Subject: Palm-size toy quadcopter with lit guard rings

Hello,

We sell radio-controlled toys to hobby beginners aged 14 and up. We'd like a small quadcopter, without a camera, whose four rotors turn inside guard rings that light up. The pilot must be able to tell front from rear by the lights at dusk. It is a cheap product, and we expect to sell 100,000 a year.

It has to lie in a pocket of our gift box, 160 x 160 mm and 45 mm deep, and weigh no more than 85 g ready to fly, so that a bump does little harm. It carries nothing. Our catalogue promises 0.11 hour of flight on a charge, a little over six and a half minutes. It should still climb with the cell half empty.

It must work with our 2.4 GHz transmitter out to 100 m, and stop its rotors if the signal is lost. Our USB charging lead is already in stock. It takes one 3.7 V lithium cell, through a keyed two-pole plug at 2.0 mm pitch. Owners charge the cell outside the aircraft and change it without tools.

People will treat it badly. A hand may lean on the top with 50 N while it stands on the floor. It will also drop flat from a table, 0.75 m, and should fly again afterwards. It is for dry rooms and calm, dry days outside.

The maker is a plastics moulder with a hand-assembly line. Their tools open and shut in one straight line, with no side-moving parts, and broad walls thinner than 0.9 mm don't fill reliably on their machines.

Please send us a design with your reasons, and tell us plainly where it is tight.

Regards,
Purchasing, hobby toys

**Design reasoning**

**1. What decides the size: lift, landing and a leaning hand**

The pocket allows 160 x 160 x 45 mm and the scales 85 g. I carry 68 g as the nominal mass, but the pieces add up nearer 74 g, so the lift and landing sums use 74 g (0.73 N).

- Hover: 0.73 / 4 = 0.18 N a rotor.
- Leaning hand: 50 / 4 = 12.5 N a foot in the middle. Over the nose, 38 mm forward, the front feet take 50 x (42 + 38) / 84 / 2 = 24 N each.
- Flat fall from 0.75 m: 0.73 x 750 / 4 = 137 N mm a foot. A blow of only 35 N a foot would need 2 x 137 / 35 = 7.8 mm of give, more than the 6 mm between pod and floor.

**2. Four 61 mm rings, not the largest that fit**

The rotor axes stand 84 mm apart. Rings 61 mm outside and 48 mm inside make the craft 145 mm square.

Rings that fill the pocket would be 80 mm across and would take a larger, more efficient propeller. But the rear corners of the battery box would then reach about 3 mm into the rotors' air, and the pocket would have no slack. Gearing would suit a larger propeller too, but it adds four gear pairs and four shafts to a cheap toy. So each propeller sits straight on its motor's shaft.

The propellers are 45.5 mm across, which leaves about 1.3 mm to the ring for moulding error and flexing.

**3. Motor and cell: enough lift without chasing weight**

- Ideal hover power is T^1.5 / √(2ρA) = 0.18^1.5 / √(2 x 1.2 x 0.00163) = 1.2 W a rotor. A real small blade needs nearly twice that: 0.9 mN m at 22,500 rpm is 2.1 W.
- The 8 x 20 mm coreless motor gives 1.4 mN m at 28,500 rpm on a full cell, and 4.5 mN m at stall. I estimate 0.29 N of thrust at 28,500 rpm, so 4 x 0.29 / 0.73 = 1.6 times the weight. Half empty, the estimate is 1.35.
- The cell is 500 mAh. At an estimated 4.3 A in hover it lasts 0.5 / 4.3 = 0.116 h.
- A cell of twice the capacity adds about 12 g. That makes 86 g, over the limit, and cuts the lift to 1.37 times the weight.
- The cell can give 25 x 0.5 = 12.5 A. The controller holds the motors under 10 A, which is the plug's rating.

**4. The motor pods are the legs**

A 20 mm motor hangs well below the ring anyway. Its pod ends 6 mm above the floor and a soft foot closes it, so separate legs would only add pieces.

The motor goes in from below until it meets a ledge under the pod's top, and thrust pulls it against that ledge. Three crush ribs grip it, 0.12 mm tight on the diameter. The foot is squeezed between can and pod and backs the motor up.

Three spokes hold each pod. The inboard one carries most of a landing, so it deepens toward the ring, where the bending is greatest. Its heel there lies 8.4 mm below the seam and has 23 mm³ against bending. In a spoke 3.4 mm wide, a heel at 7.1 mm would have only 15 mm³, and even 35 N would put 35 x 24.5 / 15 = 57 MPa on it, above ABS's yield of about 42 MPa. Two webs in each arm carry its walls on to the battery box.

**5. Rings that glow all round and hide their wires**

One lamp at the arm would leave the far side of a 61 mm ring dim. Each ring therefore holds a bought strip of twelve diodes, blue in front and green behind. It is taped to an inner wall that rises from the lower frame to the crown. The upper shell lies over it and spreads the light. Each screw boss stands midway between two diodes.

Motor leads turn in the foot, rise through a slit in the pod, run in a groove under the inboard spoke and enter the arm by a hatch. Pairs of ribs grip them in the groove. The light leads share the arm.

**6. Two shells and a separate canopy**

The seam lies 25 mm above the floor, and both shells open away from it in straight tools. Most of their walls are 0.92 to 1.1 mm, just over what fills.

The canopy could be part of the upper shell. As its own piece it covers the shell's gate mark, and with two screws out the board's plugs can be reached through the window beneath.

**7. Changing the cell without tools**

The cell lies in a box under the middle, behind a sliding door. A screwed door would need a tool. A tongue with a square barb holds this one, and a fingernail releases it with 2 to 3 N. Eight lugs carry the door. Their tops are moulded through windows in the box's roof, so no slide is needed.

A foam pad keeps the cell from rattling. The two supply leads, 2.4 mm across side by side, are pressed into a 2 mm notch that takes the pull off the board.

**8. Board and radio**

The flight board lies over the battery on bosses and rails. Two pegs of different sizes locate it, so it fits only one way round. The aerial is a quarter wave: 300 / 2.4 / 4 = 31 mm.

**Making**

- Lower frame, upper shell, canopy, door: injection moulded in ABS, which is stiff at these walls and can be translucent. They need draft and straight openings.
- Propellers: injection moulded in PP, which bends in a crash. Blade edges keep 0.3 mm so that they fill.
- Feet: injection moulded in TPE.
- Pad: die-cut, self-adhesive polyurethane foam.
- Flight board: four-layer FR4, all surface parts on top.
- Bought: motors, strips, cell, connectors, aerial wire and twenty 1.4 x 4 screws of one kind.

**Assembly**

1. Press the motors into the frame, lead their wires up, and push on the feet.
2. Tape in the light strips.
3. Pass the supply socket through the box's roof, press its leads into the notch, and screw down the board.
4. Join the motor and light plugs, and test.
5. Fit the upper shell with sixteen screws from below, then the canopy with two.
6. Press on the propellers, backing up each motor. Pips under the anticlockwise blades match pips on their pods.
7. Stick in the pad, join the battery plug, put in the cell and slide the door shut.

For service, the covers come off to unplug a motor and free its leads, and its propeller and foot pull off to let it out from below. The propellers pull off stiffly when new.

**Check against the brief**

- Pocket 160 x 160 x 45 mm: met, 145 x 145 x 38 mm.
- 85 g: met, 68 g nominal and about 74 g by the sum of pieces.
- 0.11 h of flight: to be tested. The estimate of 0.116 h empties the cell and rests on unmeasured blade data. With poor blades it could be four minutes. The promise takes 0.11 x 4.3 = 0.47 of the 0.5 Ah, so a somewhat larger cell and box must give more room.
- Climb at half charge: to be tested, estimated at 1.35 times the weight. Poor blades would leave almost no margin, so their thrust must be measured before release, and their shape changed if it falls short.
- 50 N on top: to be tested on the canopy and deck. If the inboard spoke took a foot's whole load, its heel would see 12.5 N x 24.5 mm / 23 mm³ = 13 MPa with the hand in the middle, and 26 MPa with it over the nose, under ABS's yield of about 42 MPa.
- Table fall: not met by the harshest sum, still to be tested, and the weakest point. If the inboard spoke took all of 35 N, its heel would see 35 x 24.5 / 23 = 37 MPa, under the yield of about 42 MPa. But a stiffer spoke gives less and takes a harder blow. With its heel's 100 mm⁴ all along, it would bend only about 35 x 24.5³ / (3 x 2,200 x 100) = 0.8 mm under 35 N. If all the give lay in the spoke, the blow would be √(2 x 137 x 35 / 0.8) = 109 N, and the heel would see 109 x 24.5 / 23 = 116 MPa and fail. So the feet must first grow taller and softer, within the pocket's spare 45 - 38 = 7 mm. Drop tests must then settle the heel's depth.
- 100 m range: to be tested.
- Your transmitter: open until you tell us its protocol, which the receiver must share.
- Rotors stopping on loss of signal: not in the model yet. The controller must be programmed for it, then tested.
- Front and rear told apart by light: met by colour.
- Cell changed without tools: met, by the fingernail latch.
- Stock charger's plug: two keyed poles at 2.0 mm, as asked. Its key, polarity and charging current must still be checked against one of your leads. There is no switch, so pulling the plug is the only hard stop. Fingers are close to the rotors then, so the controller locks them when the plug goes in and after each landing, until the pilot gives a start signal with the sticks. That lock is still to be tested, and a switch must be added if it fails. The door has no screw, since you want no tools. Please confirm that your markets' rules allow this for ages 14 and up.
- Dry use: met only as stated, since nothing is sealed.
- Straight tools: met. Broad walls are mostly 0.92 mm or more. The spokes are 3.7 mm wide, so that draft leaves their side walls 0.92 mm at the heel's lower edge. At 3.4 mm wide they would thin to 0.77 mm there. The battery box's front wall thins to 0.89 mm at its lower edge, so filling there is to be tested. Its draft adds 2 x tan 0.6° = 0.02 mm per mm of height, so only the last 0.01 / 0.02 = 0.5 mm is under 0.9 mm. Its outer face must move forward by 0.02 mm before the tool is cut.
- Cheap product, 100,000 a year: not costed. That takes your target price, and quotes for pieces, tools and hand assembly.

**Still to settle: the table fall**

The model that follows doesn't yet have a heel depth proven by drop tests. They must measure the blow on each foot and show whether the heel whitens or cracks. Nor does it have the taller, softer feet, which must come first. This holds up its release.

design.py (build123d, millimetres) builds the pieces and their assembly, and ends with product, the parts list, where each made piece names the folder of its shop programs. Its other words: bodies: what moves as one, the first standing still; joins: how the copies of a body hold; joints: a tree, each at 0 in the pose drawn; after: joints that move first; holds_by: the pair that keeps a setting, or hand, or load; flexible: thin and springy; stops: copies that meet at the end of a range; cables: drawn only; order: each copy with the way it comes from, and how far; show: about six seconds of the product at work; comes_out: pulls right out; limbs: a latch, tab or flap that bends as part of its piece; yearly: how many are made in a year; spec: the ratings, loads, sizes and flows of such a product; drives: what moves each axis; balances: it walks, flies, swims or balances. Part 1 of 2:

FILE: design.py
"""A toy quadcopter with four lit guard rings. The nose points to -y."""
import math
from collections import namedtuple
from functools import cache, partial
from itertools import accumulate

from build123d import *


# Layout. Heights of the airframe count from the seam between its two shells.
SEAM = 25  # above the floor
AXIS = 42  # from the middle to each rotor, along x and y
WALL = 0.92  # just over the least that ABS fills
DRAFT = 1.5
SLOPE = math.tan(math.radians(DRAFT))
# Rotor: side in x, side in y, hand (1 anticlockwise from above), angle of its first blade
ROTORS = {"front left": (1, -1, -1, 94), "front right": (-1, -1, 1, 105), "rear right": (-1, 1, -1, 28), "rear left": (1, 1, 1, 0)}

# Rings, arms and deck
RING_R, BORE_R, RING_H, SHELL_WALL = 30.5, 24, 4, 1
WAIST, WAIST_R = 19.5, 10
DECK_FRONT, DECK_REAR, CORNER_R = -26.5, 28, 2.5
LEAN, BELLY_R = 14, 4.8  # the sides lean in from the seam; the underside is rounded
KNEE, KNEE_R, SHOULDER, DECK_H = 2.8, 3.6, 17, 5  # the top turns at the knee into a shoulder of that slope
LIP_W, LIP_R, DISH_R = 2.1, 0.6, 36  # the ring's crown, and where the arm has risen to the deck
BEAD_W, BEAD_H = 1.5, 0.45  # round the mouth of each ring
COLLAR_H = RING_H - SHELL_WALL - 0.05  # the frame's ring wall rises to the crown, and backs the whole light strip
PEG_ANGLES, PEG_W, PEG_H = (135, 225), 1.2, 1.2  # they centre the shell on each ring
# The fairing that blends the arms into each flank of the canopy: y, then x and z of its inner crease and of its outer one
FAIRING = [(-26, 16.2, 2.8, 18, 2.8), (-22, 15.4, 4.8, 20, 3.9), (-15, 14.2, 5.8, 21, 4.1), (-10, 13.5, 6.1, 18.6, 4.5), (-5, 13.5, 6.1, 16, 4.8), (2, 13.5, 5.9, 14.5, 5.3),
           (9.5, 13.1, 6, 15.8, 5), (15, 12.6, 5.9, 19.2, 4.7), (21, 13.4, 5.2, 19.5, 3.9), (26, 15.6, 2.8, 17.5, 2.8)]
WINDOW = [(9.8, -21.8), (12, -12), (12, 5), (9.2, 24.7)]  # under the canopy
WINDOW_R = 2.5
SHELL_SPRUE, SHELL_SPRUE_TOP = (0, -23.2), 6.2  # a stub on the front bridge

# Screws: thread-forming, 1.4 x 4, 3 deep in their bosses
SCREW_D, SCREW_L, HEAD_D, HEAD_H = 1.4, 4, 2.7, 1.15
PILOT_D, CLEAR_D, BOSS_D, RECESS_D = 1.1, 1.6, 3, 3
SPIGOT, SEAT, PILOT_TOP = -1.2, -2.2, 2.35  # end of each boss, face under the head, end of the pilot hole
RING_SCREW_R, RING_SCREW_ANGLES = 27.3, (90, 180, 270)
DECK_SCREW = (20, 13.3)
CANOPY_SCREWS = (-28.5, 30.3)
POST_WEB_W = 2.7  # joins the canopy's front post to the wall of the notch

# Spokes and motor pods
SPOKES, SPOKE_W, SPOKE_LINE = 3, 3.7, -1.7  # SPOKE_LINE: where they are widest
SPOKE_END, SPOKE_LOW, SPOKE_ROOT = 26.5, -4.7, -6.2
HEEL_R, HEEL = 24.5, -8.4  # the inboard spoke deepens toward the ring, as its bending moment grows
GROOVE_W = 1.5  # under each spoke; the inboard one carries the motor's leads
PINCH_AT, PINCH_GAP = (8.5, 15), 1.2  # pairs of ribs in that groove, which grip the two leads
HATCH_FROM, HATCH_TO, HATCH_W = 28.6, 34, 3  # passes the motor's plug into the arm
# The inboard spoke's two walls run on as webs, past the hatch: one to the battery box's side, one to its front (-1) or rear (1) corner.
# Rows: along the arm, across it, underside
WEB_T, WEB_TOP, WEB_FROM, WEB_LOW = 1.4, 1.35, HEEL_R - 0.2, HEEL - 0.1
SIDE_WEB = [(WEB_FROM, -1.3, WEB_LOW), (HATCH_FROM, -2.3, WEB_LOW), (41.6, -2.3, WEB_LOW)]
CORNER_WEBS = {-1: [(WEB_FROM, 1.3, WEB_LOW), (HATCH_FROM, 2.3, WEB_LOW), (37.2, 2.3, -9.6)], 1: [(WEB_FROM, 1.3, WEB_LOW), (HATCH_FROM, 3.2, WEB_LOW), (33.6, 5.6, -8.6)]}
POD_R, POD_BOTTOM, POD_TAPER, POD_BORE_R, POD_EYE_R = 6.1, -19, 0.22, 4.95, 2.75
CRUSH_RIBS, CRUSH_FROM, MOTOR_GRIP = 3, -15, 0.12  # the slit pod springs open by most of the grip
CRUSH_APEX, CRUSH_ROOT = 0.4, 1.7  # a V, cut back from its apex to a narrow crest that gives way where the pod is closed

# Motor: coreless 8 x 20
MOTOR_D, MOTOR_L, MOTOR_FACE = 8, 20, -1
SHAFT_D, SHAFT_OUT, NOSE_D = 1, 5, 3

# Foot: its three fingers are squeezed between can and pod
FOOT_R, SOLE_R, FOOT_SPIGOT, FOOT_SLOT_W, FOOT_GRIP = 5.25, 4.1, 3.8, 1.7, 0.2
FOOT_TIGHT = 0.06  # on each side in the pod's bore, which the motor has sprung open

# Propeller, from the underside of its hub
BLADES, PROP_AT = 3, 0.7
HUB_R, HUB_H = 1.9, 4.9
HUB_BORE_D, HUB_BORE_L = 0.97, MOTOR_FACE + SHAFT_OUT - PROP_AT  # off a ground core pin, to 0.015; the shaft's tip seats on its floor
# Sections of a blade: radius, leading edge, trailing edge, height on the blade's axis, pitch angle, thickness
BLADE_ROWS = [(1, 1.1, -0.9, 3.3, 25, 1.1), (6.3, 2, -5.5, 3.3, 22, 1), (22.8, 2.7, -2.8, 2.9, 14, 0.9)]
BLADE_TIP_R, BLADE_EDGE, CAMBER = 0.9, 0.3, 0.03  # camber as a share of the chord; both edges keep a land, so that they fill
AEROFOIL = [(0, 0), (0.05, 0.55), (0.15, 0.9), (0.35, 1), (0.6, 0.9), (0.8, 0.58), (1, 0)]  # share of the chord, and of the thickness over the land
PIP_AT, PIP_D, PIP_H = 3.9, 0.9, 0.3  # pips under the anticlockwise blades and on their pods tell the hands apart

# Canopy and keel: y, half width, height of the canopy, depth of the keel, fullness of the section
BODY = [(-38, 4.8, 2.4, 1.3, 2.6), (-36.5, 6.8, 3.7, 2, 2.6), (-34, 9, 5.2, 3, 2.6), (-30, 11.3, 7, 4.4, 2.6), (-24, 13.4, 9, 5.8, 2.5),
        (-14, 14.8, 11.1, 7, 2.35), (-2, 15.1, 12.2, 7, 2.2), (8, 14.7, 12.5, 7, 2.15), (16, 13.8, 11.7, 6.8, 2.15), (26, 11.8, 9.5, 6, 2.2),
        (32, 9.4, 7.7, 5, 2.2), (36, 6.9, 5.9, 3.8, 2.2), (38.5, 4.2, 3.7, 2.4, 2.2), (39.6, 2, 1.8, 1.3, 2.2)]
SPINE_RISE, PANEL_SINK = 0.35, 0.25
TAIL_FROM, TAIL_STEP = 25.5, 0.6
SPINE = [(0, -24.5), (4.9, -22.4), (7.3, -14), (6.1, 0), (5.8, 12), (6.2, 24), (5.3, 31), (2.8, 35.7), (0, 36.8)]
PANEL, PANEL_LOW = [(12.4, -16.5), (8.9, -9), (7.4, 0), (7.3, 11), (8.2, 22.4)], 6.9
LAMP, LAMP_LOW = [(6.2, -36), (6.2, -31.5), (11.3, -23.8), (14, -25.5), (14, -36)], 3.7
LAMP_KINK, LAMP_STEP = -28.6, 0.8
TAIL_LAMP = [(7.5, 29), (8.8, 29), (7.5, 32.2), (6.2, 33)]
NOTCH_W, NOTCH_TO, NOTCH_DRAFT, PRONG_R = 6.4, -31.3, 4, 1.5
CHANNEL_W, CHANNEL_FLOOR = 7.2, [(-32, 5.3), (-24.2, 8.1)]  # y, z
NOSE_RIBS, NOSE_RIB_FROM, NOSE_RIB_PITCH, NOSE_RIB_R = 3, -29.7, 2.1, 0.95

# Battery box and door
BOX_W, BOX_FRONT, BOX_REAR, BOX_BOTTOM, BOX_LINE, BOX_DRAFT = 29.8, -18.6, 23.6, -10.8, -4.5, 0.6
BAY_W, BAY_FRONT, BAY_REAR, BAY_TOP = 27.6, -17.65, 22.55, 0.6
ROOF = BAY_TOP + WALL
RAILS, RAIL_L, RAIL_W = (-11, -1.5, 8.5, 18.5), 3.6, 1.1  # lugs under the door
SHUT_OFF, STOP_BACK = 3, 1.6  # the windows over the lugs lean where steel shuts on steel, and the cell's end wall stands back from them
LEDGES, LEDGE_L = (-15.5, -6.5, 3.5, 13.5), 2  # ribs over the door, which also bear the cell's side
RAMP_H, RAMP = 0.55, 30  # on the rear end of every lug and ledge
DOOR_AT, DOOR_T, DOOR_PLAY = BOX_BOTTOM + WALL, 1.05, 0.2
DOOR_TOP = DOOR_AT + DOOR_T + DOOR_PLAY
NOSE_RAMP, WING_BACK, WING_RAMP_H = 20, 3, 0.3  # the door's nose lifts the cell; its edges start further back, and climb the lugs
GRIP_W, GRIP_H, GRIP_T = 8.4, 2, 1.1
LATCH_L, LATCH_SLOT, LATCH_TAB, BARB_H, BARB_PLAY = 12, 1, 2, 0.85, 0.15  # the tongue that carries the grip
CELL_W, CELL_L, CELL_T, CELL_TAPE = 20.5, 37, 8, 4  # an 802035 at its largest, with its protection board
CELL_SIDE_PLAY, CELL_END_PLAY = 0.2, 0.4
CELL_X, CELL_Y = RAIL_W - BAY_W / 2 + CELL_SIDE_PLAY + CELL_W / 2, BAY_FRONT + CELL_END_PLAY + CELL_L / 2
FENCE_TO, FENCE_T, FENCE_H, STOP_H = 14.5, 1.1, 9, 7.5  # a fence keeps the cell off its plug, and a flat wall stops its rear end
FENCE_X, STOP_Y = CELL_X + CELL_W / 2 + CELL_SIDE_PLAY, CELL_Y + CELL_L / 2 + CELL_END_PLAY
PAD_W, PAD_L, PAD_T, PAD_R = 15, 24, 2, 2  # soft polyurethane, squeezed by 0.6: about 4 N on the cell

# The battery's plug and the supply socket are tucked between fence and ledges, and pull out of the bay on their leads
LEAD_X, LEAD_PITCH, LEAD_D = 11, 2, 1.2
SUPPLY_MOUTH, SUPPLY_W, SUPPLY_H, SUPPLY_L, SUPPLY_NOSE, SUPPLY_GRIP = 7, 3, 6, 6, 3, 4
SUPPLY_PADS = [(10.8, 2), (10.8, -0.6)]  # plus and minus
SADDLE_Y, SADDLE_GAP, SADDLE_Z = LEDGES[1], 2, -0.8  # both supply leads are pressed into a notch in a saddle, which takes the pull off the board
BAY_FLOOR = DOOR_AT + DOOR_T
LEAD_Z = BAY_FLOOR + SUPPLY_H / 2

# Flight board: it lies on two pegs, of two sizes so that it fits one way only; its screws stand beyond the cell's end walls
BOARD_Y, BOARD_AT, BOARD_T = 1.4, 2.7, 0.8
BOARD_HOLE_Y, BOARD_HOLE_D = 20.4, 1.6
BOARD_PEGS, BOARD_PEG_PLAY = {-16.8: 2.1, 17: 1.3}, 0.1  # y on the board, and the hole; the front peg is the stub of the frame's sprue
BOARD_PLAN = [(2.5, -22.4), (2.5, -16.5), (10, -16.5), (12.3, -12), (12.3, 9), (10, 16.5), (2.5, 16.5), (2.5, 22.4)]
BOARD_RAIL_X, BOARD_RAIL_L = 5.5, 14
# Side-entry sockets of two poles. Socket: width, height, pitch, pin; plug: width and height of its nose; width, height and length of its grip
Connector = namedtuple("Connector", "w h pitch pin nose_w nose_h grip_w grip_h grip_l")
MOTOR_PLUG = Connector(5.4, 2.8, 2, 0.7, 4.4, 1.8, 5, 2.6, 1.6)
LIGHT_PLUG = Connector(4.25, 3.5, 1.25, 0.4, 3.2, 2.2, 4.25, 3.2, 0.95)
SOCKET_L, PIN_BACK, PIN_PLAY, PLUG_IN, PLUG_GRIP = 5.5, 4.45, 0.2, 3, 0.06
MOTOR_SOCKET_X, MOTOR_MOUTH, LIGHT_MOUTH = 5.1, 16.5, 14.6
AERIAL_AT, AERIAL_D, AERIAL_L, AERIAL_H = (-10.9, 4.9), 0.5, 31, 3
MOTOR_WIRE_D, LIGHT_WIRE_D = 0.7, 0.6

# Light strips, taped round the ring's inner wall: twelve diodes
STRIP_R, STRIP_T, STRIP_TAPE, STRIP_W, STRIP_GAP, LEDS = 25.25, 0.2, 0.15, 4, 16, 12

UP = (Align.CENTER, Align.CENTER, Align.MIN)
DOWN = (Align.CENTER, Align.CENTER, Align.MAX)
# Each rotor's own frame: on its axis, in the seam, with x along the arm toward the body
HUBS = [Location((sx * AXIS, sy * AXIS, 0), (0, 0, math.degrees(math.atan2(-sy, -sx)))) for sx, sy, _, _ in ROTORS.values()]
RING_SCREWS = [hub * Rot(0, 0, angle) * Pos(RING_SCREW_R, 0, 0) for hub in HUBS for angle in RING_SCREW_ANGLES]
DECK_SCREWS = [Pos(sx * DECK_SCREW[0], sy * DECK_SCREW[1], 0) for sx, sy, _, _ in ROTORS.values()]
CANOPY_POSTS = [Pos(0, y, 0) for y in CANOPY_SCREWS]
BOARD_POSTS = [Pos(0, BOARD_Y + way * BOARD_HOLE_Y, 0) for way in (-1, 1)]
# Sockets on the board, by the middle of the mouth, which faces their own +y: one for each motor, and between them one for each pair of strips
MOTOR_SOCKETS = [Location((sx * MOTOR_SOCKET_X, sy * MOTOR_MOUTH, BOARD_T), (0, 0, 90 - 90 * sy)) for sx, sy, _, _ in ROTORS.values()]
LIGHT_SOCKETS = {sy: Location((0, sy * LIGHT_MOUTH, BOARD_T), (0, 0, 90 - 90 * sy)) for sy in (-1, 1)}


def both_sides(half):
    """An outline that is symmetric about x = 0, from its +x half."""
    return [*half, *((-x, y) for x, y in reversed(half) if x)]


def pin(d, low, high, way):
    """A drafted round from low to high, d across at its tip, which points up (1) or down (-1)."""
    root = d / 2 + (high - low) * SLOPE / 2
    return Solid.make_cone(*(root, d / 2)[::way], high - low, Plane.XY.offset(low))


def block(x0, x1, y0, y1, root, tip, draft=DRAFT):
    """A rectangle at height root, drawn to height tip with draft."""
    with BuildPart() as part:
        with BuildSketch(Plane(((x0 + x1) / 2, (y0 + y1) / 2, root), x_dir=(1, 0, 0), z_dir=(0, 0, tip - root))):
            Rectangle(abs(x1 - x0), abs(y1 - y0))
        extrude(amount=abs(tip - root), taper=draft)
    return part.part


def turned(profile):
    """A solid of revolution about z, through (radius, height)."""
    with BuildPart() as part:
        with BuildSketch(Plane.XZ):
            Polygon(*profile, align=None)
        revolve(axis=Axis.Z)
    return part.part


def prism(outline, low, high):
    """A plan outline or sketch, from low to high."""
    plan = Face(Wire.make_polygon([(x, y, 0) for x, y in outline])) if isinstance(outline, list) else outline
    return Solid.extrude(plan.face().moved(Pos(0, 0, low)), (0, 0, high - low))


def ramped(shape, y, z, angle, way):
    """The shape without its upper (1) or lower (-1) edge beyond a plane through (y, z), which slopes by angle toward +y."""
    with BuildPart() as part:
        add(shape)
        split(bisect_by=Plane((0, y, z), z_dir=(0, -math.tan(math.radians(angle)), -way)))
    return part.part


# ---------------------------------------------------------------- the airframe's skin

def plan(inset):
    """The outline of rings, arms and waist in the seam."""
    edge = inset / math.cos(math.radians(LEAN))
    ring, corner, hollow, waist = RING_R - edge, CORNER_R + edge, WAIST_R + edge, WAIST - edge
    with BuildSketch() as sketch:
        with BuildLine():
            for way, end in ((-1, DECK_FRONT + edge), (1, DECK_REAR - edge)):
                hub = Vector(AXIS, way * AXIS)
                first = Vector(AXIS - math.sqrt((ring + corner) ** 2 - (AXIS - abs(end) - corner) ** 2), end + way * corner)
                last = Vector(waist + hollow, way * (AXIS - math.sqrt((ring + hollow) ** 2 - (AXIS - waist - hollow) ** 2)))
                run = Line((0, end), (first.X, end))
                for point in (hub + (first - hub).normalized() * ring, hub + (last - hub).normalized() * ring, Vector(waist, last.Y)):
                    run = TangentArc(run @ 1, point, tangent=run % 1)
                Line(run @ 1, (waist, 0))
            mirror(about=Plane.YZ)
        make_face()
    return sketch.sketch


def edge_swept(inset, profile):
    """The plan closed by a profile (in from the edge, up) that runs all round it: lines between points, an arc through three."""
    faces, rims = [], [[], []]
    outline = plan(inset).face()
    for edge in outline.edges():
        middle, along = edge.position_at(0.5), edge.tangent_at(0.5)
        left = 1 if outline.is_inside(middle + Vector(-along.Y, along.X) * 0.1) else -1
        start, along = edge.position_at(0), edge.tangent_at(0)
        inward = Vector(-along.Y, along.X) * left
        for run in profile:
            points = [start + inward * a + Vector(0, 0, z) for a, z in run]
            curve = Edge.make_three_point_arc(*points) if len(run) == 3 else Edge.make_line(*points)
            if edge.geom_type == GeomType.LINE:
                faces.append(Face.extrude(curve, edge.position_at(1) - start))
            else:
                faces.append(Face.revolve(curve, math.degrees(edge.length / edge.radius), Axis(edge.arc_center, (start - edge.arc_center).cross(along))))
    for rim, z in zip(rims, (profile[0][0][1], profile[-1][-1][1])):
        rim += [e for face in faces for e in face.edges() if all(abs(e.position_at(t).Z - z) < 1e-6 for t in (0, 1))]
    return Solid(Shell([*faces, *(Face(Wire.combine(rim, tol=1e-5)[0]) for rim in rims)])).fix()


def edge_profile(inset, knee, radius, slope, top, side):
    """Up from the seam at LEAN, round the knee, then in at slope to the height top; side -1 hangs it below the seam."""
    lean, rise = math.radians(LEAN), math.radians(slope)
    reach = radius * math.tan((math.pi / 2 - lean - rise) / 2)
    a = knee * math.tan(lean) - reach * math.sin(lean) + radius * math.cos(lean) - inset / math.cos(lean)
    z = knee - reach * math.cos(lean) - radius * math.sin(lean)
    arc = [(a - (radius - inset) * math.cos(t), z + (radius - inset) * math.sin(t)) for t in (lean, (lean + math.pi / 2 - rise) / 2, math.pi / 2 - rise)]
    runs = [[(0, 0), arc[0]], arc]
    if slope:
        runs.append([arc[-1], (arc[-1][0] + (top - inset - arc[-1][1]) / math.tan(rise), top - inset)])
    return [[(a, side * z) for a, z in run] for run in runs]


def bore_r(z):
    """The radius of a ring's opening above the spokes' widest line."""
    return BORE_R + (z - SPOKE_LINE) * SLOPE * 2 / 3


@cache
def fairing(inset):
    """Along the +x flank. Its sides fall away from the two creases, into the deck."""
    sections = []
    for y, x0, z0, x1, z1 in even(FAIRING, 18):
        x0, x1, z0, z1 = x0 - 0.1 * inset, x1 - 0.5 * inset, z0 - 1.25 * inset, z1 - 1.1 * inset
        sections.append(Wire.make_polygon([(x, y, z) for x, z in ((x0 - 2.6, z0 - 1.6), (x0, z0), (x1, z1), (x1 + 1.4, z1 - 2), (x0 - 1, 0.5 - 2 * inset))]))
    return Solid.make_loft(sections)


@cache
def deck(inset=0):
    """Ring tops, arms and deck as one solid; inset gives the room inside, which is open to each ring's bore."""
    crown = RING_H - inset
    throat = [(0, crown)] if inset else [(0, -1), (bore_r(-1), -1), (bore_r(crown), crown)]
    with BuildPart() as part:
        add(edge_swept(inset, edge_profile(inset, KNEE, KNEE_R, SHOULDER, DECK_H, 1)))
        with Locations(*HUBS):
            add(turned([*throat, (BORE_R + LIP_W, crown), (DISH_R + 2, DECK_H - inset + 0.2), (0, DECK_H + 1)]), mode=Mode.SUBTRACT)
        add([fairing(inset), fairing(inset).mirror(Plane.YZ)])
    return part.part


@cache
def belly(inset=0):
    """Ring troughs and the underside of the arms as one solid; inset gives the room inside."""
    bore, low = STRIP_R - STRIP_TAPE if inset else BORE_R, inset - RING_H
    with BuildPart() as throat:
        with BuildSketch(Plane.XZ) as profile:
            if inset:
                Polygon((0, 1), (bore - SLOPE, 1), (bore + (1 - low) * SLOPE, low - 1), (0, low - 1), align=None)
            else:
                Polygon((0, 1), (bore_r(1), 1), (bore, SPOKE_LINE), (bore + 0.06, low), (bore + 1.2, low), (bore + 1.2, low - 1), (0, low - 1), align=None)
                fillet([v for v in profile.vertices() if abs(v.Y - low) < 0.01 and v.X < bore + 1], LIP_R)
        revolve(axis=Axis.Z)
    with BuildPart() as part:
        add(edge_swept(inset, edge_profile(inset, RING_H, BELLY_R, 0, RING_H, -1)))
        with Locations(*HUBS):
            add(throat.part, mode=Mode.SUBTRACT)
    return part.part


def even(rows, count=30):
    """Rows at even steps, on curves through the given ones that never overshoot."""
    steps = [math.hypot(b[0] - a[0], b[1] - a[1]) for a, b in zip(rows, rows[1:])]
    rates = [[(v - u) / h for u, v in zip(a, b)] for a, b, h in zip(rows, rows[1:], steps)]
    slopes = [rates[0], *([2 * p * q / (p + q) if p * q > 0 else 0 for p, q in zip(a, b)] for a, b in zip(rates, rates[1:])), rates[-1]]
    starts, out = [0, *accumulate(steps)], []
    for s in (i * starts[-1] / (count - 1) for i in range(count)):
        k = max(j for j in range(len(steps)) if starts[j] <= s)
        t, h = (s - starts[k]) / steps[k], steps[k]
        out.append([(1 + 2 * t) * (1 - t) ** 2 * a + t * (1 - t) ** 2 * h * p + t * t * (3 - 2 * t) * b + t * t * (t - 1) * h * q for a, b, p, q in zip(rows[k], rows[k + 1], slopes[k], slopes[k + 1])])
    return out


def arch(y, half, high, n, side):
    """A section of the body, which leans in from the seam and runs a little past it."""
    points = []
    for t in (math.radians(15 * k) for k in range(-1, 14)):
        r = (abs(math.cos(t)) ** n + abs(math.sin(t)) ** n) ** (-1 / n)
        z = high * r * math.sin(t)
        points.append(Vector((half - 0.06 * z) * r * math.cos(t) if z >= 0 else math.copysign(half - 0.03 * z, math.cos(t)), y, side * z))
    return Wire([Edge.make_spline(points, parameters=list(range(len(points)))), Edge.make_line(points[-1], points[0])])


@cache
def hump(side, inset=0, tail=0, start=-99, end=99):
    """The body's skin above (1) or below (-1) the seam, moved in by inset, and by tail more toward the rear."""
    rows, sections = even([(y, half, high if side > 0 else deep, n) for y, half, high, deep, n in BODY]), []
    for k, (y, half, high, n) in enumerate(rows):
        if start <= y <= end:
            a, b = rows[max(k - 1, 0)], rows[min(k + 1, len(rows) - 1)]
            wide, tall = ((b[i] - a[i]) / (b[0] - a[0]) for i in (1, 2))
            ramp = min(max((y - TAIL_FROM + 12) / 10, 0), 1)
            depth, mean = inset + tail * ramp * ramp * (3 - 2 * ramp), (wide + tall) / 2
            shift = depth * mean / math.hypot(1, mean)
            sections.append(arch(y + shift, half + wide * shift - depth * math.hypot(1, wide), high + tall * shift - depth * math.hypot(1, tall), n, side))
    return Solid.make_loft(sections)


def notch(side, grown=0):
    """The gap between the prongs of the nose; it opens away from the seam, and rounds their tips."""
    sections = []
    for z in (-3, 9):
        reach = grown + z * math.tan(math.radians(NOTCH_DRAFT))
        half, back, tip = NOTCH_W / 2 + reach, NOTCH_TO + reach, BODY[0][0] + reach + 0.05
        with BuildSketch(Plane.XY.offset(side * z)) as section:
            Polygon(*both_sides([(WAIST, BODY[0][0] - 4), (WAIST, tip), (half, tip), (half, back)]), align=None)
            fillet([v for v in section.vertices() if abs(v.Y - tip) < 0.01 and abs(v.X) < half + 0.01], PRONG_R)
        sections.append(section.sketch.face().outer_wire())
    return Solid.make_loft(sections, ruled=True)


# ---------------------------------------------------------------- canopy

def floor_at(y):
    (y0, z0), (y1, z1) = CHANNEL_FLOOR
    return z0 + (z1 - z0) * (y - y0) / (y1 - y0)


def channel(grown=0):
    """What is taken out between the prongs, above the ribbed floor."""
    (y0, z0), (y1, z1) = CHANNEL_FLOOR
    with BuildPart() as part:
        with BuildSketch(Plane.YZ):
            Polygon((y0, z0 - grown), (y1 + grown, z1 - 0.7 * grown), (y1 + grown + 0.2, z1 + 4), (y0, z1 + 4), align=None)
            if not grown:
                with Locations(*((y, floor_at(y) - 0.4) for y in (NOSE_RIB_FROM + k * NOSE_RIB_PITCH for k in range(NOSE_RIBS)))):
                    Circle(NOSE_RIB_R, mode=Mode.SUBTRACT)
        extrude(amount=CHANNEL_W / 2 + grown, both=True)
    return part.part


@cache
def canopy_skin():
    """The canopy as a solid: hood, tail, spine, side panels, lamps and forked nose."""
    with BuildSketch() as spine:
        with BuildLine():
            Spline(*both_sides(SPINE), periodic=True)
        make_face()
    with BuildSketch() as panel:
        with BuildLine():
            Spline(*PANEL)
            Polyline(PANEL[-1], (WAIST, PANEL[-1][1] - 5), (WAIST, PANEL[0][1] - 3), PANEL[0])
        make_face()
    lamp = prism(LAMP, LAMP_LOW, 15) - block(0, WAIST, LAMP_KINK, 0, 0, LAMP_LOW + LAMP_STEP)
    recesses = [prism(panel.sketch, PANEL_LOW, 15), lamp]
    tail_lamp = prism(TAIL_LAMP, 1, 15)
    with BuildPart() as part:
        add(hump(1))
        split(bisect_by=Plane.XZ.offset(-TAIL_FROM), keep=Keep.TOP)
        for recess in recesses:
            for copy in (recess, recess.mirror(Plane.YZ)):
                add(copy - hump(1, PANEL_SINK), mode=Mode.SUBTRACT)
        add(hump(1, TAIL_STEP, start=TAIL_FROM - 6))
        add(hump(1, -SPINE_RISE) & prism(spine.sketch, 1, 15))
        for copy in (tail_lamp, tail_lamp.mirror(Plane.YZ)):
            add(hump(1, PANEL_SINK) & copy)
        add(notch(1), mode=Mode.SUBTRACT)
        add(channel(), mode=Mode.SUBTRACT)
    return part.part


@cache
def canopy_room():
    with BuildPart() as part:
        add(hump(1, WALL + PANEL_SINK, TAIL_STEP - PANEL_SINK, start=-36, end=37))
        add(notch(1, WALL), mode=Mode.SUBTRACT)
        add(channel(WALL + 0.1), mode=Mode.SUBTRACT)
    return part.part


@cache
def canopy_bed():
    """What the canopy's rim stands on: the deck, and the seam at nose and tail."""
    with BuildPart() as part:
        Box(4 * WAIST, 2 * AXIS + 20, 10, align=DOWN)
        add(deck())
    return part.part.moved(Pos(0, 0, 0.04))


def boss(top):
    """A screw boss that hangs from a cover, through the seam, into its seat in the frame."""
    with BuildPart() as part:
        add(pin(BOSS_D - 0.1, SPIGOT, top, -1))
        chamfer(part.edges().group_by(Axis.Z)[0], 0.2)
    return part.part


def pilot(depth=PILOT_TOP - SPIGOT):
    """A screw's pilot hole, up from z = 0, with its lead-in."""
    r = PILOT_D / 2
    return turned([(0, -0.1), (r + 0.25, -0.1), (r + 0.01, 0.25), (r - 0.01, depth), (0, depth)])


def canopy_posts():
    """The two posts, which run on past the wall over them. A web joins the front one to the notch's wall."""
    post, hole = boss(12), Pos(0, 0, SPIGOT) * pilot(6)
    web = block(-POST_WEB_W / 2, POST_WEB_W / 2, NOTCH_TO - CANOPY_SCREWS[0], 0, 12, 0.3, DRAFT / 2)
    return [at * (solid - hole) for at, solid in zip(CANOPY_POSTS, (post + web, post))]


@cache
def canopy_hollow():
    """All that the inside of the canopy leaves free."""
    with BuildPart() as part:
        add(canopy_bed())
        add(canopy_room())
        add(canopy_posts(), mode=Mode.SUBTRACT)
    return part.part


@cache
def make_canopy():
    with BuildPart() as part:
        add(canopy_skin())
        add(canopy_hollow(), mode=Mode.SUBTRACT)
    return part.part


# ---------------------------------------------------------------- upper shell

@cache
def shell_skin():
    with BuildPart() as bead:
        with BuildSketch(Plane.XZ) as profile:
            low, high = RING_H - 0.5, RING_H + BEAD_H
            Polygon((bore_r(low), low), (BORE_R + BEAD_W + 0.5, low), (BORE_R + BEAD_W, high), (bore_r(high), high), align=None)
            fillet(profile.vertices().group_by(Axis.Y)[-1], LIP_R)
        revolve(axis=Axis.Z)
    with BuildPart() as part:
        add(deck())
        with Locations(*HUBS):
            add(bead.part)
        with BuildSketch(Plane.XY.offset(1)) as window:
            Polygon(*both_sides(WINDOW), align=None)
            fillet(window.vertices(), WINDOW_R)
        extrude(amount=DECK_H + 2, mode=Mode.SUBTRACT)
        with Locations(SHELL_SPRUE):
            add(pin(2.4, 1, SHELL_SPRUE_TOP, 1))
    return part.part


def shell_bosses():
    """Sixteen bosses; a web ties each of those in the rings to the outer wall."""
    web = block(0, 2.6, -0.6, 0.6, RING_H, 0.3)
    hole = Pos(0, 0, SPIGOT) * pilot()
    return [at * (boss(RING_H + 1) + web - hole) for at in RING_SCREWS] + [at * (boss(RING_H + 1) - hole) for at in DECK_SCREWS]


@cache
def shell_hollow():
    """All that the inside of the upper shell leaves free."""
    with BuildPart() as part:
        Box(180, 180, 16, align=DOWN)
        add(deck(SHELL_WALL))
        add(shell_bosses(), mode=Mode.SUBTRACT)
    return part.part


@cache
def make_upper_shell():
    with BuildPart() as part:
        add(shell_skin())
        with Locations(*RING_SCREWS, *DECK_SCREWS):
            Cylinder(BOSS_D / 2 + 0.3, 2, align=DOWN)
        add(shell_hollow(), mode=Mode.SUBTRACT)
    return part.part


# ---------------------------------------------------------------- lower frame

def spoke_bar(width, start, end, low):
    """A bar along x with a round top, whose sides lean in (width > 0) down to low."""
    half, lean = abs(width) / 2, math.copysign((SPOKE_LINE - low) * SLOPE / 2, width)
    with BuildPart() as part:
        with BuildSketch(Plane.YZ.offset(start)):
            with BuildLine():
                Polyline((-half, SPOKE_LINE), (lean - half, low), (half - lean, low), (half, SPOKE_LINE))
                ThreePointArc((half, SPOKE_LINE), (0, SPOKE_LINE + min(half * 0.97, 1.65)), (-half, SPOKE_LINE))  # stays under the pod's top
            make_face()
        extrude(amount=end - start)
    return part.part


def spoke(inboard):
    """The inboard one takes nearly all of a landing, and deepens to its heel; the others climb from the pod to their end under the ring."""
    end, low = (HEEL_R, HEEL) if inboard else (SPOKE_END, SPOKE_LOW)
    with BuildPart() as part:
        add(spoke_bar(SPOKE_W, POD_R - 2, HEEL_R, HEEL - 0.2))
        if not inboard:
            add(block(BORE_R, SPOKE_END, 0.05 - SPOKE_W / 2, SPOKE_W / 2 - 0.05, 0.5 - RING_H, HEEL))
        split(bisect_by=Plane((POD_R, 0, SPOKE_ROOT), z_dir=(SPOKE_ROOT - low, 0, end - POD_R)))
    return part.part


def in_arm(sx, sy, r, across, z):
    """A point of an arm: r from the rotor's axis toward the body, and across from that line toward the nose or tail."""
    return sx * (AXIS - (r + across) / math.sqrt(2)), sy * (AXIS - (r - across) / math.sqrt(2)), z


@cache
def webs():
    """Two in each arm, thickest in its floor. They take a landing from the spoke straight to the battery box."""
    solids, floor = [], WALL / 2 - RING_H
    for sx, sy, _, _ in ROTORS.values():
        for rows in (SIDE_WEB, CORNER_WEBS[sy]):
            sections = []
            for r, across, low in rows:
                side = [(WEB_T / 2 - abs(z - floor) * SLOPE / 2, z) for z in (low, floor, WEB_TOP)]
                sections.append(Wire.make_polygon([in_arm(sx, sy, r, across + half, z) for half, z in both_sides(side)]))
            solids.append(Solid.make_loft(sections, ruled=True))
    return solids


@cache
def ring_pegs():
    """Two ribs on a trough's outer wall, which rise into the upper shell with a lead-in."""
    wall, low = RING_R - SHELL_WALL / math.cos(math.radians(LEAN)) - 0.1, -2.3
    outline = [(wall - 1.3, low), (wall - 0.8, low), (wall + 0.5, -0.6), (wall + 0.5, 0), (wall, 0), (wall - 0.5, PEG_H), (wall - 1.2, PEG_H)]
    with BuildPart() as peg:
        with BuildSketch(Plane.XZ):
            Polygon(*outline, align=None)
        extrude(amount=PEG_W, both=True)
        add(block(BORE_R, RING_R, -PEG_W / 2, PEG_W / 2, low, PEG_H + 1), mode=Mode.INTERSECT)
    return [Rot(0, 0, angle) * peg.part for angle in PEG_ANGLES]


@cache
def spider():
    """A motor pod with its three spokes, and the ring's wall above the seam, in the rotor's own frame."""
    tape = STRIP_R - STRIP_TAPE
    with BuildPart() as part:
        with BuildSketch(Plane.XZ) as profile:
            Polygon((0, 0), (POD_R - 0.05, 0), (POD_R, SPOKE_LINE), (POD_R - POD_TAPER, POD_BOTTOM), (0, POD_BOTTOM), align=None)
            fillet(profile.vertices().group_by(Axis.Y)[-1].sort_by(Axis.X)[-1], 1.2)
        revolve(axis=Axis.Z)
        add(spoke(True))
        with PolarLocations(0, SPOKES - 1, 360 / SPOKES, 360 - 360 / SPOKES):
            add(spoke(False))
        add(turned([(bore_r(0), 0), (tape, 0), (tape - COLLAR_H * SLOPE, COLLAR_H), (bore_r(COLLAR_H), COLLAR_H)]))
    return part.part


@cache
def spider_hollow():
    """The motor's seat on three crush ribs, the grooves under the spokes, and the way of the leads: up a slit in the pod, between ribs and into the arm."""
    low, grip = POD_BOTTOM - 1, (MOTOR_D - MOTOR_GRIP) / 2
    with BuildPart() as rib:
        with BuildSketch(Plane.XY.offset(MOTOR_FACE + 0.5)):
            Polygon((grip - CRUSH_APEX, 0), (POD_R - 0.5, -CRUSH_ROOT / 2), (POD_R - 0.5, CRUSH_ROOT / 2), align=None)
        extrude(amount=CRUSH_FROM - MOTOR_FACE - 0.5, taper=0.5)
        split(bisect_by=Plane((grip, 0, CRUSH_FROM + 1.5), z_dir=(2, 0, 1)))
    with BuildPart() as pinch:
        add(block(-0.5, 0.5, PINCH_GAP / 2 - 0.04, GROOVE_W, 1, -3.5))
        split(bisect_by=Plane((0, PINCH_GAP / 2, -1.5), z_dir=(0, 3, 1)))
    with BuildPart() as part:
        add(turned([(0, low), (POD_BORE_R + 0.2, low), (POD_BORE_R + 0.2, POD_BOTTOM), (POD_BORE_R, POD_BOTTOM + 0.4), (POD_BORE_R - POD_TAPER, MOTOR_FACE), (0, MOTOR_FACE)]))
        with PolarLocations(0, CRUSH_RIBS, 180 / CRUSH_RIBS):
            add(rib.part, mode=Mode.SUBTRACT)
        with PolarLocations(0, SPOKES - 1, 360 / SPOKES, 360 - 360 / SPOKES):  # two keys clock the foot by its slots
            add(block(MOTOR_D / 2 + 0.2, POD_R - 0.5, 0.1 - FOOT_SLOT_W / 2, FOOT_SLOT_W / 2 - 0.1, MOTOR_FACE + 0.5, POD_BOTTOM + 1, 0.7), mode=Mode.SUBTRACT)
        add(turned([(0, low), (grip, low), (grip, MOTOR_FACE), (POD_EYE_R, MOTOR_FACE), (POD_EYE_R - 0.03, 0), (0, 0)]))
        add(spoke_bar(-GROOVE_W, grip - 1, HATCH_FROM + 1, low))
        with Locations(*(Location((r, 0, SPOKE_LINE), (0, 0, turn)) for r in PINCH_AT for turn in (0, 180))):
            add(pinch.part, mode=Mode.SUBTRACT)
        add(block(HATCH_FROM, HATCH_TO, -HATCH_W / 2, HATCH_W / 2, -RING_H - 1, SPOKE_LINE + 1))
        with PolarLocations(0, SPOKES - 1, 360 / SPOKES, 360 - 360 / SPOKES):
            add(spoke_bar(-GROOVE_W, POD_R + 0.3, BORE_R - 0.4, SPOKE_ROOT - 1))
    return part.part


@cache
def battery_box():
    with BuildPart() as part:
        with BuildSketch(Plane.XY.offset(BOX_LINE)) as outline:
            with Locations((0, (BOX_FRONT + BOX_REAR) / 2)):
                RectangleRounded(BOX_W, BOX_REAR - BOX_FRONT, 1.4)
        extrude(outline.sketch, amount=ROOF - BOX_LINE, taper=BOX_DRAFT)
        extrude(outline.sketch, amount=BOX_BOTTOM - BOX_LINE, taper=BOX_DRAFT)
        fillet(part.edges().group_by(Axis.Z)[-1], 0.6)
        chamfer(part.edges().group_by(Axis.Z)[0], 0.3)
    return part.part


@cache
def bay():
    """The battery's room, with the cell's fence and end wall, the lugs and ledges of the door, the leads' saddle and the door's way out."""
    half, root, run = BAY_W / 2, BAY_TOP + 0.3, RAMP_H / math.tan(math.radians(RAMP))
    with BuildPart() as part:
        add(block(-half, half, BAY_FRONT, BAY_REAR, BOX_BOTTOM - 0.5, BAY_TOP, BOX_DRAFT))
        add(block(0.01 - half, half - 0.01, BAY_REAR - 1, BOX_REAR + 1, BOX_BOTTOM - 0.5, DOOR_TOP, 0.7))
        for side in (-1, 1):
            inner, outer = side * (half - RAIL_W), side * (half + 0.5)
            for y in RAILS:
                lug = block(inner, outer, y - RAIL_L / 2, y + RAIL_L / 2, DOOR_AT, BOX_BOTTOM - 1)
                add(ramped(lug, y + RAIL_L / 2 - run, DOOR_AT, RAMP, 1), mode=Mode.SUBTRACT)
            for y in LEDGES:
                ledge = block(inner, outer, y - LEDGE_L / 2, y + LEDGE_L / 2, root, DOOR_TOP, BOX_DRAFT)
                add(ramped(ledge, y + LEDGE_L / 2 - run, DOOR_TOP, RAMP, -1), mode=Mode.SUBTRACT)
        add(block(FENCE_X, FENCE_X + FENCE_T, BAY_FRONT - 0.5, FENCE_TO, root, BAY_TOP - FENCE_H, BOX_DRAFT), mode=Mode.SUBTRACT)
        add(block(STOP_BACK + RAIL_W - half, FENCE_X, STOP_Y, STOP_Y + FENCE_T, root, BAY_TOP - STOP_H, BOX_DRAFT), mode=Mode.SUBTRACT)
        add(block(FENCE_X + 0.5, half, SADDLE_Y - 0.9, SADDLE_Y + 0.9, root, SADDLE_Z - LEAD_D / 2 - 1), mode=Mode.SUBTRACT)
        for x in (-10, -5, 5):  # ribs tie the end wall to the box, and so does the rear boss
            add(block(x - 0.5, x + 0.5, STOP_Y + 0.5, BAY_REAR + 0.5, root, 1 + BAY_TOP - STOP_H, BOX_DRAFT), mode=Mode.SUBTRACT)
        with Locations(BOARD_POSTS[1]):
            add(pin(BOSS_D - 0.2, BOARD_AT + BOARD_T - SCREW_L - 1.5, ROOF, -1), mode=Mode.SUBTRACT)
    return part.part


def board_bosses():
    """The front one stands on the keel, against the box's wall."""
    return [at * pin(BOSS_D, low, BOARD_AT, 1) for at, low in zip(BOARD_POSTS, (-5.9, BAY_TOP))]


def head_recess(open_side):
    """Room for a screw's head under the frame; in the rings it is open to the outside."""
    with BuildPart() as part:
        with BuildSketch(Plane.XY.offset(SEAT)):
            Circle(RECESS_D / 2)
            if open_side:
                Rectangle(5, RECESS_D, align=(Align.MIN, Align.CENTER))
        extrude(amount=-5, taper=-DRAFT)
    return part.part


@cache
def frame_skin():
    """The frame as a solid, with all that is hollowed from below."""
    with BuildPart() as keel:
        add(hump(-1, tail=TAIL_STEP))
        split(bisect_by=Plane.XY, keep=Keep.BOTTOM)
        add(notch(-1), mode=Mode.SUBTRACT)
        with Locations(*CANOPY_POSTS):
            add(head_recess(False), mode=Mode.SUBTRACT)
    with BuildPart() as part:
        add(belly())
        add(battery_box())
        add(keel.part)
        add(webs())
        with Locations(*HUBS):
            add([spider(), *ring_pegs()])
            add(spider_hollow(), mode=Mode.SUBTRACT)
        with Locations(*(hub for hub, (_, _, hand, _) in zip(HUBS, ROTORS.values()) if hand > 0)):
            with PolarLocations(PIP_AT, SPOKES, 180 / SPOKES):
                add(pin(PIP_D, -0.3, PIP_H, 1))
        add(board_bosses())
        for y, hole in BOARD_PEGS.items():
            r, top = (hole - BOARD_PEG_PLAY) / 2, BOARD_AT + BOARD_T
            with Locations((0, BOARD_Y + y)):
                add(turned([(0, ROOF - 0.2), (r + 0.02, ROOF - 0.2), (r, top - 0.3), (r - 0.15, top), (0, top)]))
        for side in (-1, 1):
            add(block(side * BOARD_RAIL_X - 0.5, side * BOARD_RAIL_X + 0.5, BOARD_Y - BOARD_RAIL_L / 2, BOARD_Y + BOARD_RAIL_L / 2, ROOF - 0.2, BOARD_AT))
        add(bay(), mode=Mode.SUBTRACT)
        with Locations(*RING_SCREWS):
            add(head_recess(True), mode=Mode.SUBTRACT)
        with Locations(*DECK_SCREWS):
            add(head_recess(False), mode=Mode.SUBTRACT)
    return part.part


def rail_window(side, y):
    """The opening over a lug, through which its top and ramp are moulded."""
    half, end, rise = BAY_W / 2, y + RAIL_L / 2, math.tan(math.radians(RAMP))
    floor = [(y - RAIL_L, DOOR_AT), (end - RAMP_H / rise, DOOR_AT), (end + 1, DOOR_AT - RAMP_H - rise)]
    with BuildPart() as part:
        with BuildSketch(Plane.YZ):
            Polygon(*floor, (end + 1, ROOF + 2), (y - RAIL_L, ROOF + 2), align=None)
        extrude(amount=BAY_W, both=True)
        add(block(side * (half - RAIL_W), side * BAY_W, y - RAIL_L / 2, end + 0.1, BOX_BOTTOM, ROOF + 1, -SHUT_OFF), mode=Mode.INTERSECT)
        add(block(-half, half, y - RAIL_L, y + RAIL_L, BOX_BOTTOM - 0.5, ROOF + 1, -BOX_DRAFT), mode=Mode.INTERSECT)
    return part.part


@cache
def frame_room():
    """All that is hollowed from above: troughs, arms, keel, screw holes, and the windows over the door's rails."""
    seat_d, half = RECESS_D + 2 * WALL, BAY_W / 2
    with BuildPart() as keel:
        add(hump(-1, WALL, TAIL_STEP, start=-36, end=37))
        split(bisect_by=Plane.XY, keep=Keep.BOTTOM)
        add(notch(-1, WALL), mode=Mode.SUBTRACT)
    with BuildPart() as part:
        add(belly(WALL))
        add(keel.part)
        add(battery_box(), mode=Mode.SUBTRACT)
        add([*webs(), *board_bosses()], mode=Mode.SUBTRACT)
        with Locations(*HUBS):
            add(ring_pegs(), mode=Mode.SUBTRACT)
        with Locations(*RING_SCREWS):
            add(block(-3.5, 3.5, -seat_d / 2, seat_d / 2, -RING_H, SPIGOT), mode=Mode.SUBTRACT)
        with Locations(*DECK_SCREWS, *CANOPY_POSTS):
            add(pin(seat_d, -RING_H - 3, -0.3, 1), mode=Mode.SUBTRACT)
            add(turned([(0, SPIGOT), (BOSS_D / 2 + 0.03, SPIGOT), (BOSS_D / 2 + 0.06, -0.5), (BOSS_D / 2 + 0.3, -0.2), (0, -0.2)]))
        with Locations(*RING_SCREWS, *DECK_SCREWS, *CANOPY_POSTS):
            add(pin(CLEAR_D, SEAT, SPIGOT + 0.2, -1))
        with Locations(*(at * Location((0, 0, BOARD_AT), (180, 0, 0)) for at in BOARD_POSTS)):
            add(pilot(SCREW_L - BOARD_T + 0.6))
        for side in (-1, 1):
            for y in RAILS:
                add(rail_window(side, y))
        add(block(FENCE_X + FENCE_T + 0.1, half - RAIL_W - 0.1, SADDLE_Y - SUPPLY_H - 1.4, SUPPLY_PADS[0][1] + 1.5, BAY_TOP, ROOF + 1, -DRAFT))  # passes the supply leads, and their socket ahead of the saddle
        for low, draft in ((SADDLE_Z - LEAD_D / 2, 1), (BAY_TOP - 0.5, 30)):  # the saddle's notch and its lead-in
            add(block(LEAD_X - SADDLE_GAP / 2, LEAD_X + SADDLE_GAP / 2, SADDLE_Y - 1.5, SADDLE_Y + 1.5, low, BAY_TOP + 0.1, -draft))
    return part.part


@cache
def make_lower_frame():
    with BuildPart() as part:
        add(frame_skin())
        add(frame_room(), mode=Mode.SUBTRACT)
    return part.part


# ---------------------------------------------------------------- small mouldings

def blade_curve(row, hand, level, stations=AEROFOIL):
    """Points across a blade from its leading edge: level 1 is its back, -1 its face, 0 the camber line."""
    x, lead, trail, z, pitch, thick = row
    points = []
    for along, full in stations:
        y, arch = lead + (trail - lead) * along, 4 * CAMBER * (lead - trail) * along * (1 - along)
        points.append(Vector(x, hand * y, z + y * math.tan(math.radians(pitch)) + arch - 0.3 + level * (BLADE_EDGE + full * (thick - BLADE_EDGE)) / 2))
    return points


def blade_spline(points):
    return Edge.make_spline(points, parameters=[along ** 0.7 for along, _ in AEROFOIL])


def blade_tip(hand):
    """In plan: the outline that the blade is trimmed to, with the two corners of its tip rounded."""
    (x0, lead0, trail0, *_), (x1, lead1, trail1, *_) = BLADE_ROWS[-2:]
    with BuildSketch() as sketch:
        Polygon(*[(x, hand * y) for x, y in ((0, -8), (x0, trail0 - 0.1), (x1 - 0.1, trail1 - 0.1), (x1 - 0.1, lead1 + 0.1), (x0, lead0 + 0.1), (0, 4))[::hand]], align=None)
        fillet(sketch.vertices().group_by(Axis.X)[-1], BLADE_TIP_R + 0.3)
    return sketch.sketch


def propeller(hand):
    sections = []
    for row in BLADE_ROWS:
        back, face = blade_curve(row, hand, 1), blade_curve(row, hand, -1)
        sections.append(Wire([blade_spline(back), Edge.make_line(back[-1], face[-1]), blade_spline(face), Edge.make_line(face[0], back[0])]))
    with BuildPart() as blade:
        add(Solid.make_loft(sections, ruled=True))
        add(prism(blade_tip(hand), -2, HUB_H + 2), mode=Mode.INTERSECT)
        if hand > 0:
            with Locations((PIP_AT, 0)):
                add(pin(PIP_D, 2.7 - PIP_H, 3.2, -1))
    r = HUB_BORE_D / 2  # pressed on the 1 mm shaft
    with BuildPart() as part:
        with BuildSketch(Plane.XZ) as profile:
            Rectangle(HUB_R, HUB_H, align=(Align.MIN, Align.MIN))
            fillet(profile.vertices().group_by(Axis.Y)[-1].sort_by(Axis.X)[-1], 0.8)
        revolve(axis=Axis.Z)
        with PolarLocations(0, BLADES):
            add(blade.part)
        add(turned([(0, 0), (r + 0.25, 0), (r, 0.3), (r, HUB_BORE_L), (0, HUB_BORE_L)]), mode=Mode.SUBTRACT)
    return part.part


@cache
def make_propeller_cw():
    return propeller(-1)


@cache
def make_propeller_ccw():
    return propeller(1)


FOOT_H, FOOT_LEDGE = SEAM + POD_BOTTOM, SEAM + MOTOR_FACE - MOTOR_L

@cache
def foot_skin():
    """A cap that is pushed between the motor's can and the pod."""
    top, spigot = FOOT_H + FOOT_SPIGOT, POD_BORE_R + FOOT_TIGHT
    with BuildPart() as part:
        with BuildSketch(Plane.XZ) as profile:
            Polygon((0, 0), (SOLE_R, 0), (FOOT_R - 0.1, FOOT_LEDGE - 0.4), (FOOT_R, FOOT_H), (spigot, FOOT_H), (spigot - 0.03, top - 0.5), (spigot - 0.2, top), (0, top), align=None)
            fillet(profile.vertices().group_by(Axis.Y)[0].sort_by(Axis.X)[-1], 1.4)
        revolve(axis=Axis.Z)
    return part.part


@cache
def foot_room():
    """The can's seat, a ledge that backs the motor up, and three slots: one passes the leads, two take the pod's keys."""
    top, can = FOOT_H + FOOT_SPIGOT + 1, (MOTOR_D - FOOT_GRIP) / 2
    with BuildPart() as part:
        add(turned([(0, 1), (SOLE_R - 1.1, 1), (can - 0.35, FOOT_LEDGE - 1.2), (can - 0.3, FOOT_LEDGE), (can, FOOT_LEDGE), (can, top - 1.4), (can + 0.3, top), (0, top)]))
        with PolarLocations(0, SPOKES):
            add(block(1, FOOT_R + 1, -FOOT_SLOT_W / 2, FOOT_SLOT_W / 2, 1.5, top, -DRAFT))
    return part.part


@cache
def make_foot():
    with BuildPart() as part:
        add(foot_skin())
        add(foot_room(), mode=Mode.SUBTRACT)
    return part.part


DOOR_W, DOOR_FRONT = BAY_W - 2 * DOOR_PLAY, BAY_FRONT + 0.05
DOOR_RIM, LATCH_ROOT, LATCH_END = BAY_W / 2 - RAIL_W - 0.3, BOX_REAR - LATCH_L, BOX_REAR + LATCH_TAB


def wing_ramps():
    """What is taken from under the front end of each edge of the door."""
    start = DOOR_FRONT + WING_BACK
    with BuildPart() as part:
        with BuildSketch(Plane.YZ.offset(DOOR_RIM), Plane.YZ.offset(-DOOR_RIM - 2)):
            Polygon((start - 0.5, 0), (start + WING_RAMP_H / math.tan(math.radians(RAMP)), 0), (start, WING_RAMP_H), (start - 0.45, WING_RAMP_H), align=None)
        extrude(amount=2)
    return part.part


@cache
def make_battery_door():
    """The underside of its plate lies on z = 0, with the rim and the grip below. The tongue's square barb clicks 0.65 behind the box's rear wall, so that no knock opens it;
    a fingernail lifts the tab by 1.3 with 2 to 3 N, and draws the door off by it."""
    barb = BAY_REAR - BARB_PLAY
    with BuildPart() as part:
        with BuildSketch():
            Polygon(*both_sides([(DOOR_RIM, DOOR_FRONT), (DOOR_RIM, DOOR_FRONT + WING_BACK), (DOOR_W / 2 - 0.4, DOOR_FRONT + WING_BACK), (DOOR_W / 2, DOOR_FRONT + WING_BACK + 1),
                                 (DOOR_W / 2, BOX_REAR), (GRIP_W / 2, BOX_REAR), (GRIP_W / 2, LATCH_END)]), align=None)
            with Locations(*((side * (GRIP_W + LATCH_SLOT) / 2, BOX_REAR) for side in (-1, 1))):
                SlotOverall(2 * LATCH_L, LATCH_SLOT, rotation=90, mode=Mode.SUBTRACT)
        extrude(amount=DOOR_T)
        with BuildSketch():
            with Locations((0, BOX_REAR - 0.3)):
                Rectangle(2 * DOOR_RIM, BOX_REAR - DOOR_FRONT - 0.3, align=(Align.CENTER, Align.MAX))
                Rectangle(2 * (DOOR_RIM - DOOR_T), BOX_REAR - DOOR_FRONT - 0.3 - WING_BACK, align=(Align.CENTER, Align.MAX), mode=Mode.SUBTRACT)
        extrude(amount=-WALL, taper=DRAFT)
        split(bisect_by=Plane((0, DOOR_FRONT, 0), z_dir=(0, math.tan(math.radians(NOSE_RAMP)), -1)))
        add(wing_ramps(), mode=Mode.SUBTRACT)
        for k in range(3):
            y = LATCH_END - 0.7 - 2.1 * k
            add(block(0.15 - GRIP_W / 2, GRIP_W / 2 - 0.15, y - GRIP_T / 2, y + GRIP_T / 2, 0, -GRIP_H + 0.5 * k))
        with BuildSketch(Plane.YZ):
            with Locations((barb, DOOR_T)):
                Polygon((-0.5 - BARB_H / math.tan(math.radians(RAMP)), 0), (0, 0), (-BARB_H * SLOPE, BARB_H), (-0.5, BARB_H), align=None)
        extrude(amount=GRIP_W / 2 - 0.5, both=True)
    return part.part


@cache
def make_battery_pad():
    with BuildPart() as part:
        with BuildSketch():
            RectangleRounded(PAD_W, PAD_L, PAD_R)
        extrude(amount=PAD_T)
    return part.part


# ---------------------------------------------------------------- electrics

def socket_pins(kind, at):
    """Plus, then minus."""
    return [(at * Pos(side * kind.pitch / 2, -PIN_BACK, 0)).position for side in (-1, 1)]


def board_outline():
    with BuildSketch() as sketch:
        Polygon(*both_sides(BOARD_PLAN), align=None)
        fillet(sketch.vertices(), 0.8)
    return sketch.sketch


@cache
def make_flight_board():
    with BuildPart() as part:
        extrude(board_outline(), amount=BOARD_T, dir=(0, 0, 1))
        with GridLocations(0, 2 * BOARD_HOLE_Y, 1, 2):
            Hole(BOARD_HOLE_D / 2)
        for y, hole in BOARD_PEGS.items():
            with Locations((0, y)):
                Hole(hole / 2)
        for kind, places in ((MOTOR_PLUG, MOTOR_SOCKETS), (LIGHT_PLUG, LIGHT_SOCKETS.values())):
            with Locations(*(p for at in places for p in socket_pins(kind, at))):
                Hole((kind.pin + PIN_PLAY) / 2)
        with Locations(*((x, y - BOARD_Y) for x, y in SUPPLY_PADS)):
            Hole(LEAD_D / 2)
        with Locations(AERIAL_AT):
            Hole(AERIAL_D / 2 + 0.05)
    return part.part


def socket(kind):
    """Wire-to-board header of two poles; its mouth is at y = 0, and a slot in its roof keys the plug."""
    with BuildPart() as part:
        Box(kind.w, SOCKET_L, kind.h, align=(Align.CENTER, Align.MAX, Align.MIN))
        with Locations((0, 0, kind.h / 2)):
            Box(kind.nose_w, 2 * PLUG_IN, kind.nose_h, mode=Mode.SUBTRACT)
        with Locations((0, 0, kind.h)):
            Box(1, 2 * PLUG_IN, 2, mode=Mode.SUBTRACT)
        with Locations(*socket_pins(kind, Location())):
            Cylinder(kind.pin / 2, BOARD_T + 0.5, align=DOWN)
    return part.part


def plug(kind):
    with BuildPart() as part:
        with Locations((0, 0, kind.h / 2)):
            Box(kind.nose_w + PLUG_GRIP, PLUG_IN, kind.nose_h, align=(Align.CENTER, Align.MAX, Align.CENTER))
            chamfer(part.faces().sort_by(Axis.Y)[0].edges(), 0.3)
            Box(kind.grip_w, kind.grip_l, kind.grip_h, align=(Align.CENTER, Align.MIN, Align.CENTER))
        with Locations((0, 0, (kind.h + kind.nose_h) / 2)):
            Box(0.9, PLUG_IN - 0.6, 0.3, align=(Align.CENTER, Align.MAX, Align.MIN))
    return part.part


@cache
def make_motor_socket():
    return socket(MOTOR_PLUG)


@cache
def make_motor_plug():
    return plug(MOTOR_PLUG)


@cache
def make_light_socket():
    return socket(LIGHT_PLUG)


@cache
def make_light_plug():
    return plug(LIGHT_PLUG)


@cache
def make_supply_socket():
    """Keyed in-line socket, two poles at 2.0; its mouth is at y = 0."""
    with BuildPart() as part:
        Box(SUPPLY_W, SUPPLY_L, SUPPLY_H, align=(Align.CENTER, Align.MAX, Align.CENTER))
        extrude(supply_nose(), amount=SUPPLY_NOSE, dir=(0, -1, 0), mode=Mode.SUBTRACT)
    return part.part


def supply_nose(tight=0):
    with BuildSketch(Plane.XZ) as sketch:
        Rectangle(SUPPLY_W - 1, SUPPLY_H - 1.2 + tight)
        chamfer(sketch.vertices().group_by(Axis.X)[-1], 0.6)
    return sketch.sketch


@cache
def make_battery_plug():
    with BuildPart() as part:
        Box(SUPPLY_W, SUPPLY_GRIP, SUPPLY_H - 0.4, align=(Align.CENTER, Align.MIN, Align.CENTER))
        extrude(supply_nose(PLUG_GRIP), amount=SUPPLY_NOSE, dir=(0, -1, 0))
        chamfer(part.faces().sort_by(Axis.Y)[0].edges(), 0.3)
    return part.part


@cache
def make_battery():
    """Pouch cell 802035, with its protection board under tape at +y."""
    with BuildPart() as part:
        with Locations((0, -CELL_TAPE / 2, 0)):
            Box(CELL_W, CELL_L - CELL_TAPE, CELL_T, align=UP)
        fillet(part.edges().filter_by(Axis.Y), 2)
        with Locations((0, (CELL_L - CELL_TAPE) / 2, CELL_T / 2 + 0.4)):
            Box(CELL_W - 2, CELL_TAPE, CELL_T - 1.2)
    return part.part


@cache
def make_aerial():
    """A quarter wave of stiff insulated wire, bent over the board."""
    with BuildPart() as part:
        with BuildLine():
            FilletPolyline((0, 0, -0.4), (0, 0, AERIAL_H), (9, 0, AERIAL_H + 3), (9, 13 - AERIAL_L, AERIAL_H + 2.5), radius=1.5)
        with BuildSketch(Plane.XY.offset(-0.4)):
            Circle(AERIAL_D / 2)
        sweep()
    return part.part


@cache
def make_light_strip():
    with BuildPart() as part:
        with BuildSketch(Plane.XZ):
            with Locations((STRIP_R, 0)):
                Rectangle(STRIP_T, STRIP_W, align=(Align.MIN, Align.MIN))
        revolve(axis=Axis.Z, revolution_arc=360 - STRIP_GAP)
        for shift, size in ((0, (0.9, 2, 1.25)), (5, (0.5, 1, 0.5))):  # diodes, and the resistor of each
            with Locations((0, 0, STRIP_W / 2)):
                with PolarLocations(STRIP_R + STRIP_T / 2, LEDS, 180 / LEDS - STRIP_GAP / 2 + shift, 360):
                    Box(*size, align=(Align.MIN, Align.CENTER, Align.CENTER))
    return part.part


@cache
def make_motor_can():
    with BuildPart() as part:
        Cylinder(MOTOR_D / 2, MOTOR_L, align=DOWN)
        fillet(part.edges().group_by(Axis.Z)[-1], 0.4)
        Cylinder(NOSE_D / 2, 0.5, align=UP)
        with Locations((0, 0, -MOTOR_L)):
            Cylinder(MOTOR_D / 2 - 0.5, 0.8, mode=Mode.SUBTRACT)  # the brush cap lies inside the rim
        with Locations((0, 0, 0.5)):
            Hole(SHAFT_D / 2 + 0.03, MOTOR_L - 1.5)  # sleeve bearings
    return part.part


@cache
def make_motor_shaft():
    with BuildPart() as part:
        with Locations((0, 0, SHAFT_OUT)):
            Cylinder(SHAFT_D / 2, SHAFT_OUT + MOTOR_L - 3, align=DOWN)
        chamfer(part.edges().group_by(Axis.Z)[-1], 0.1)
    return part.part
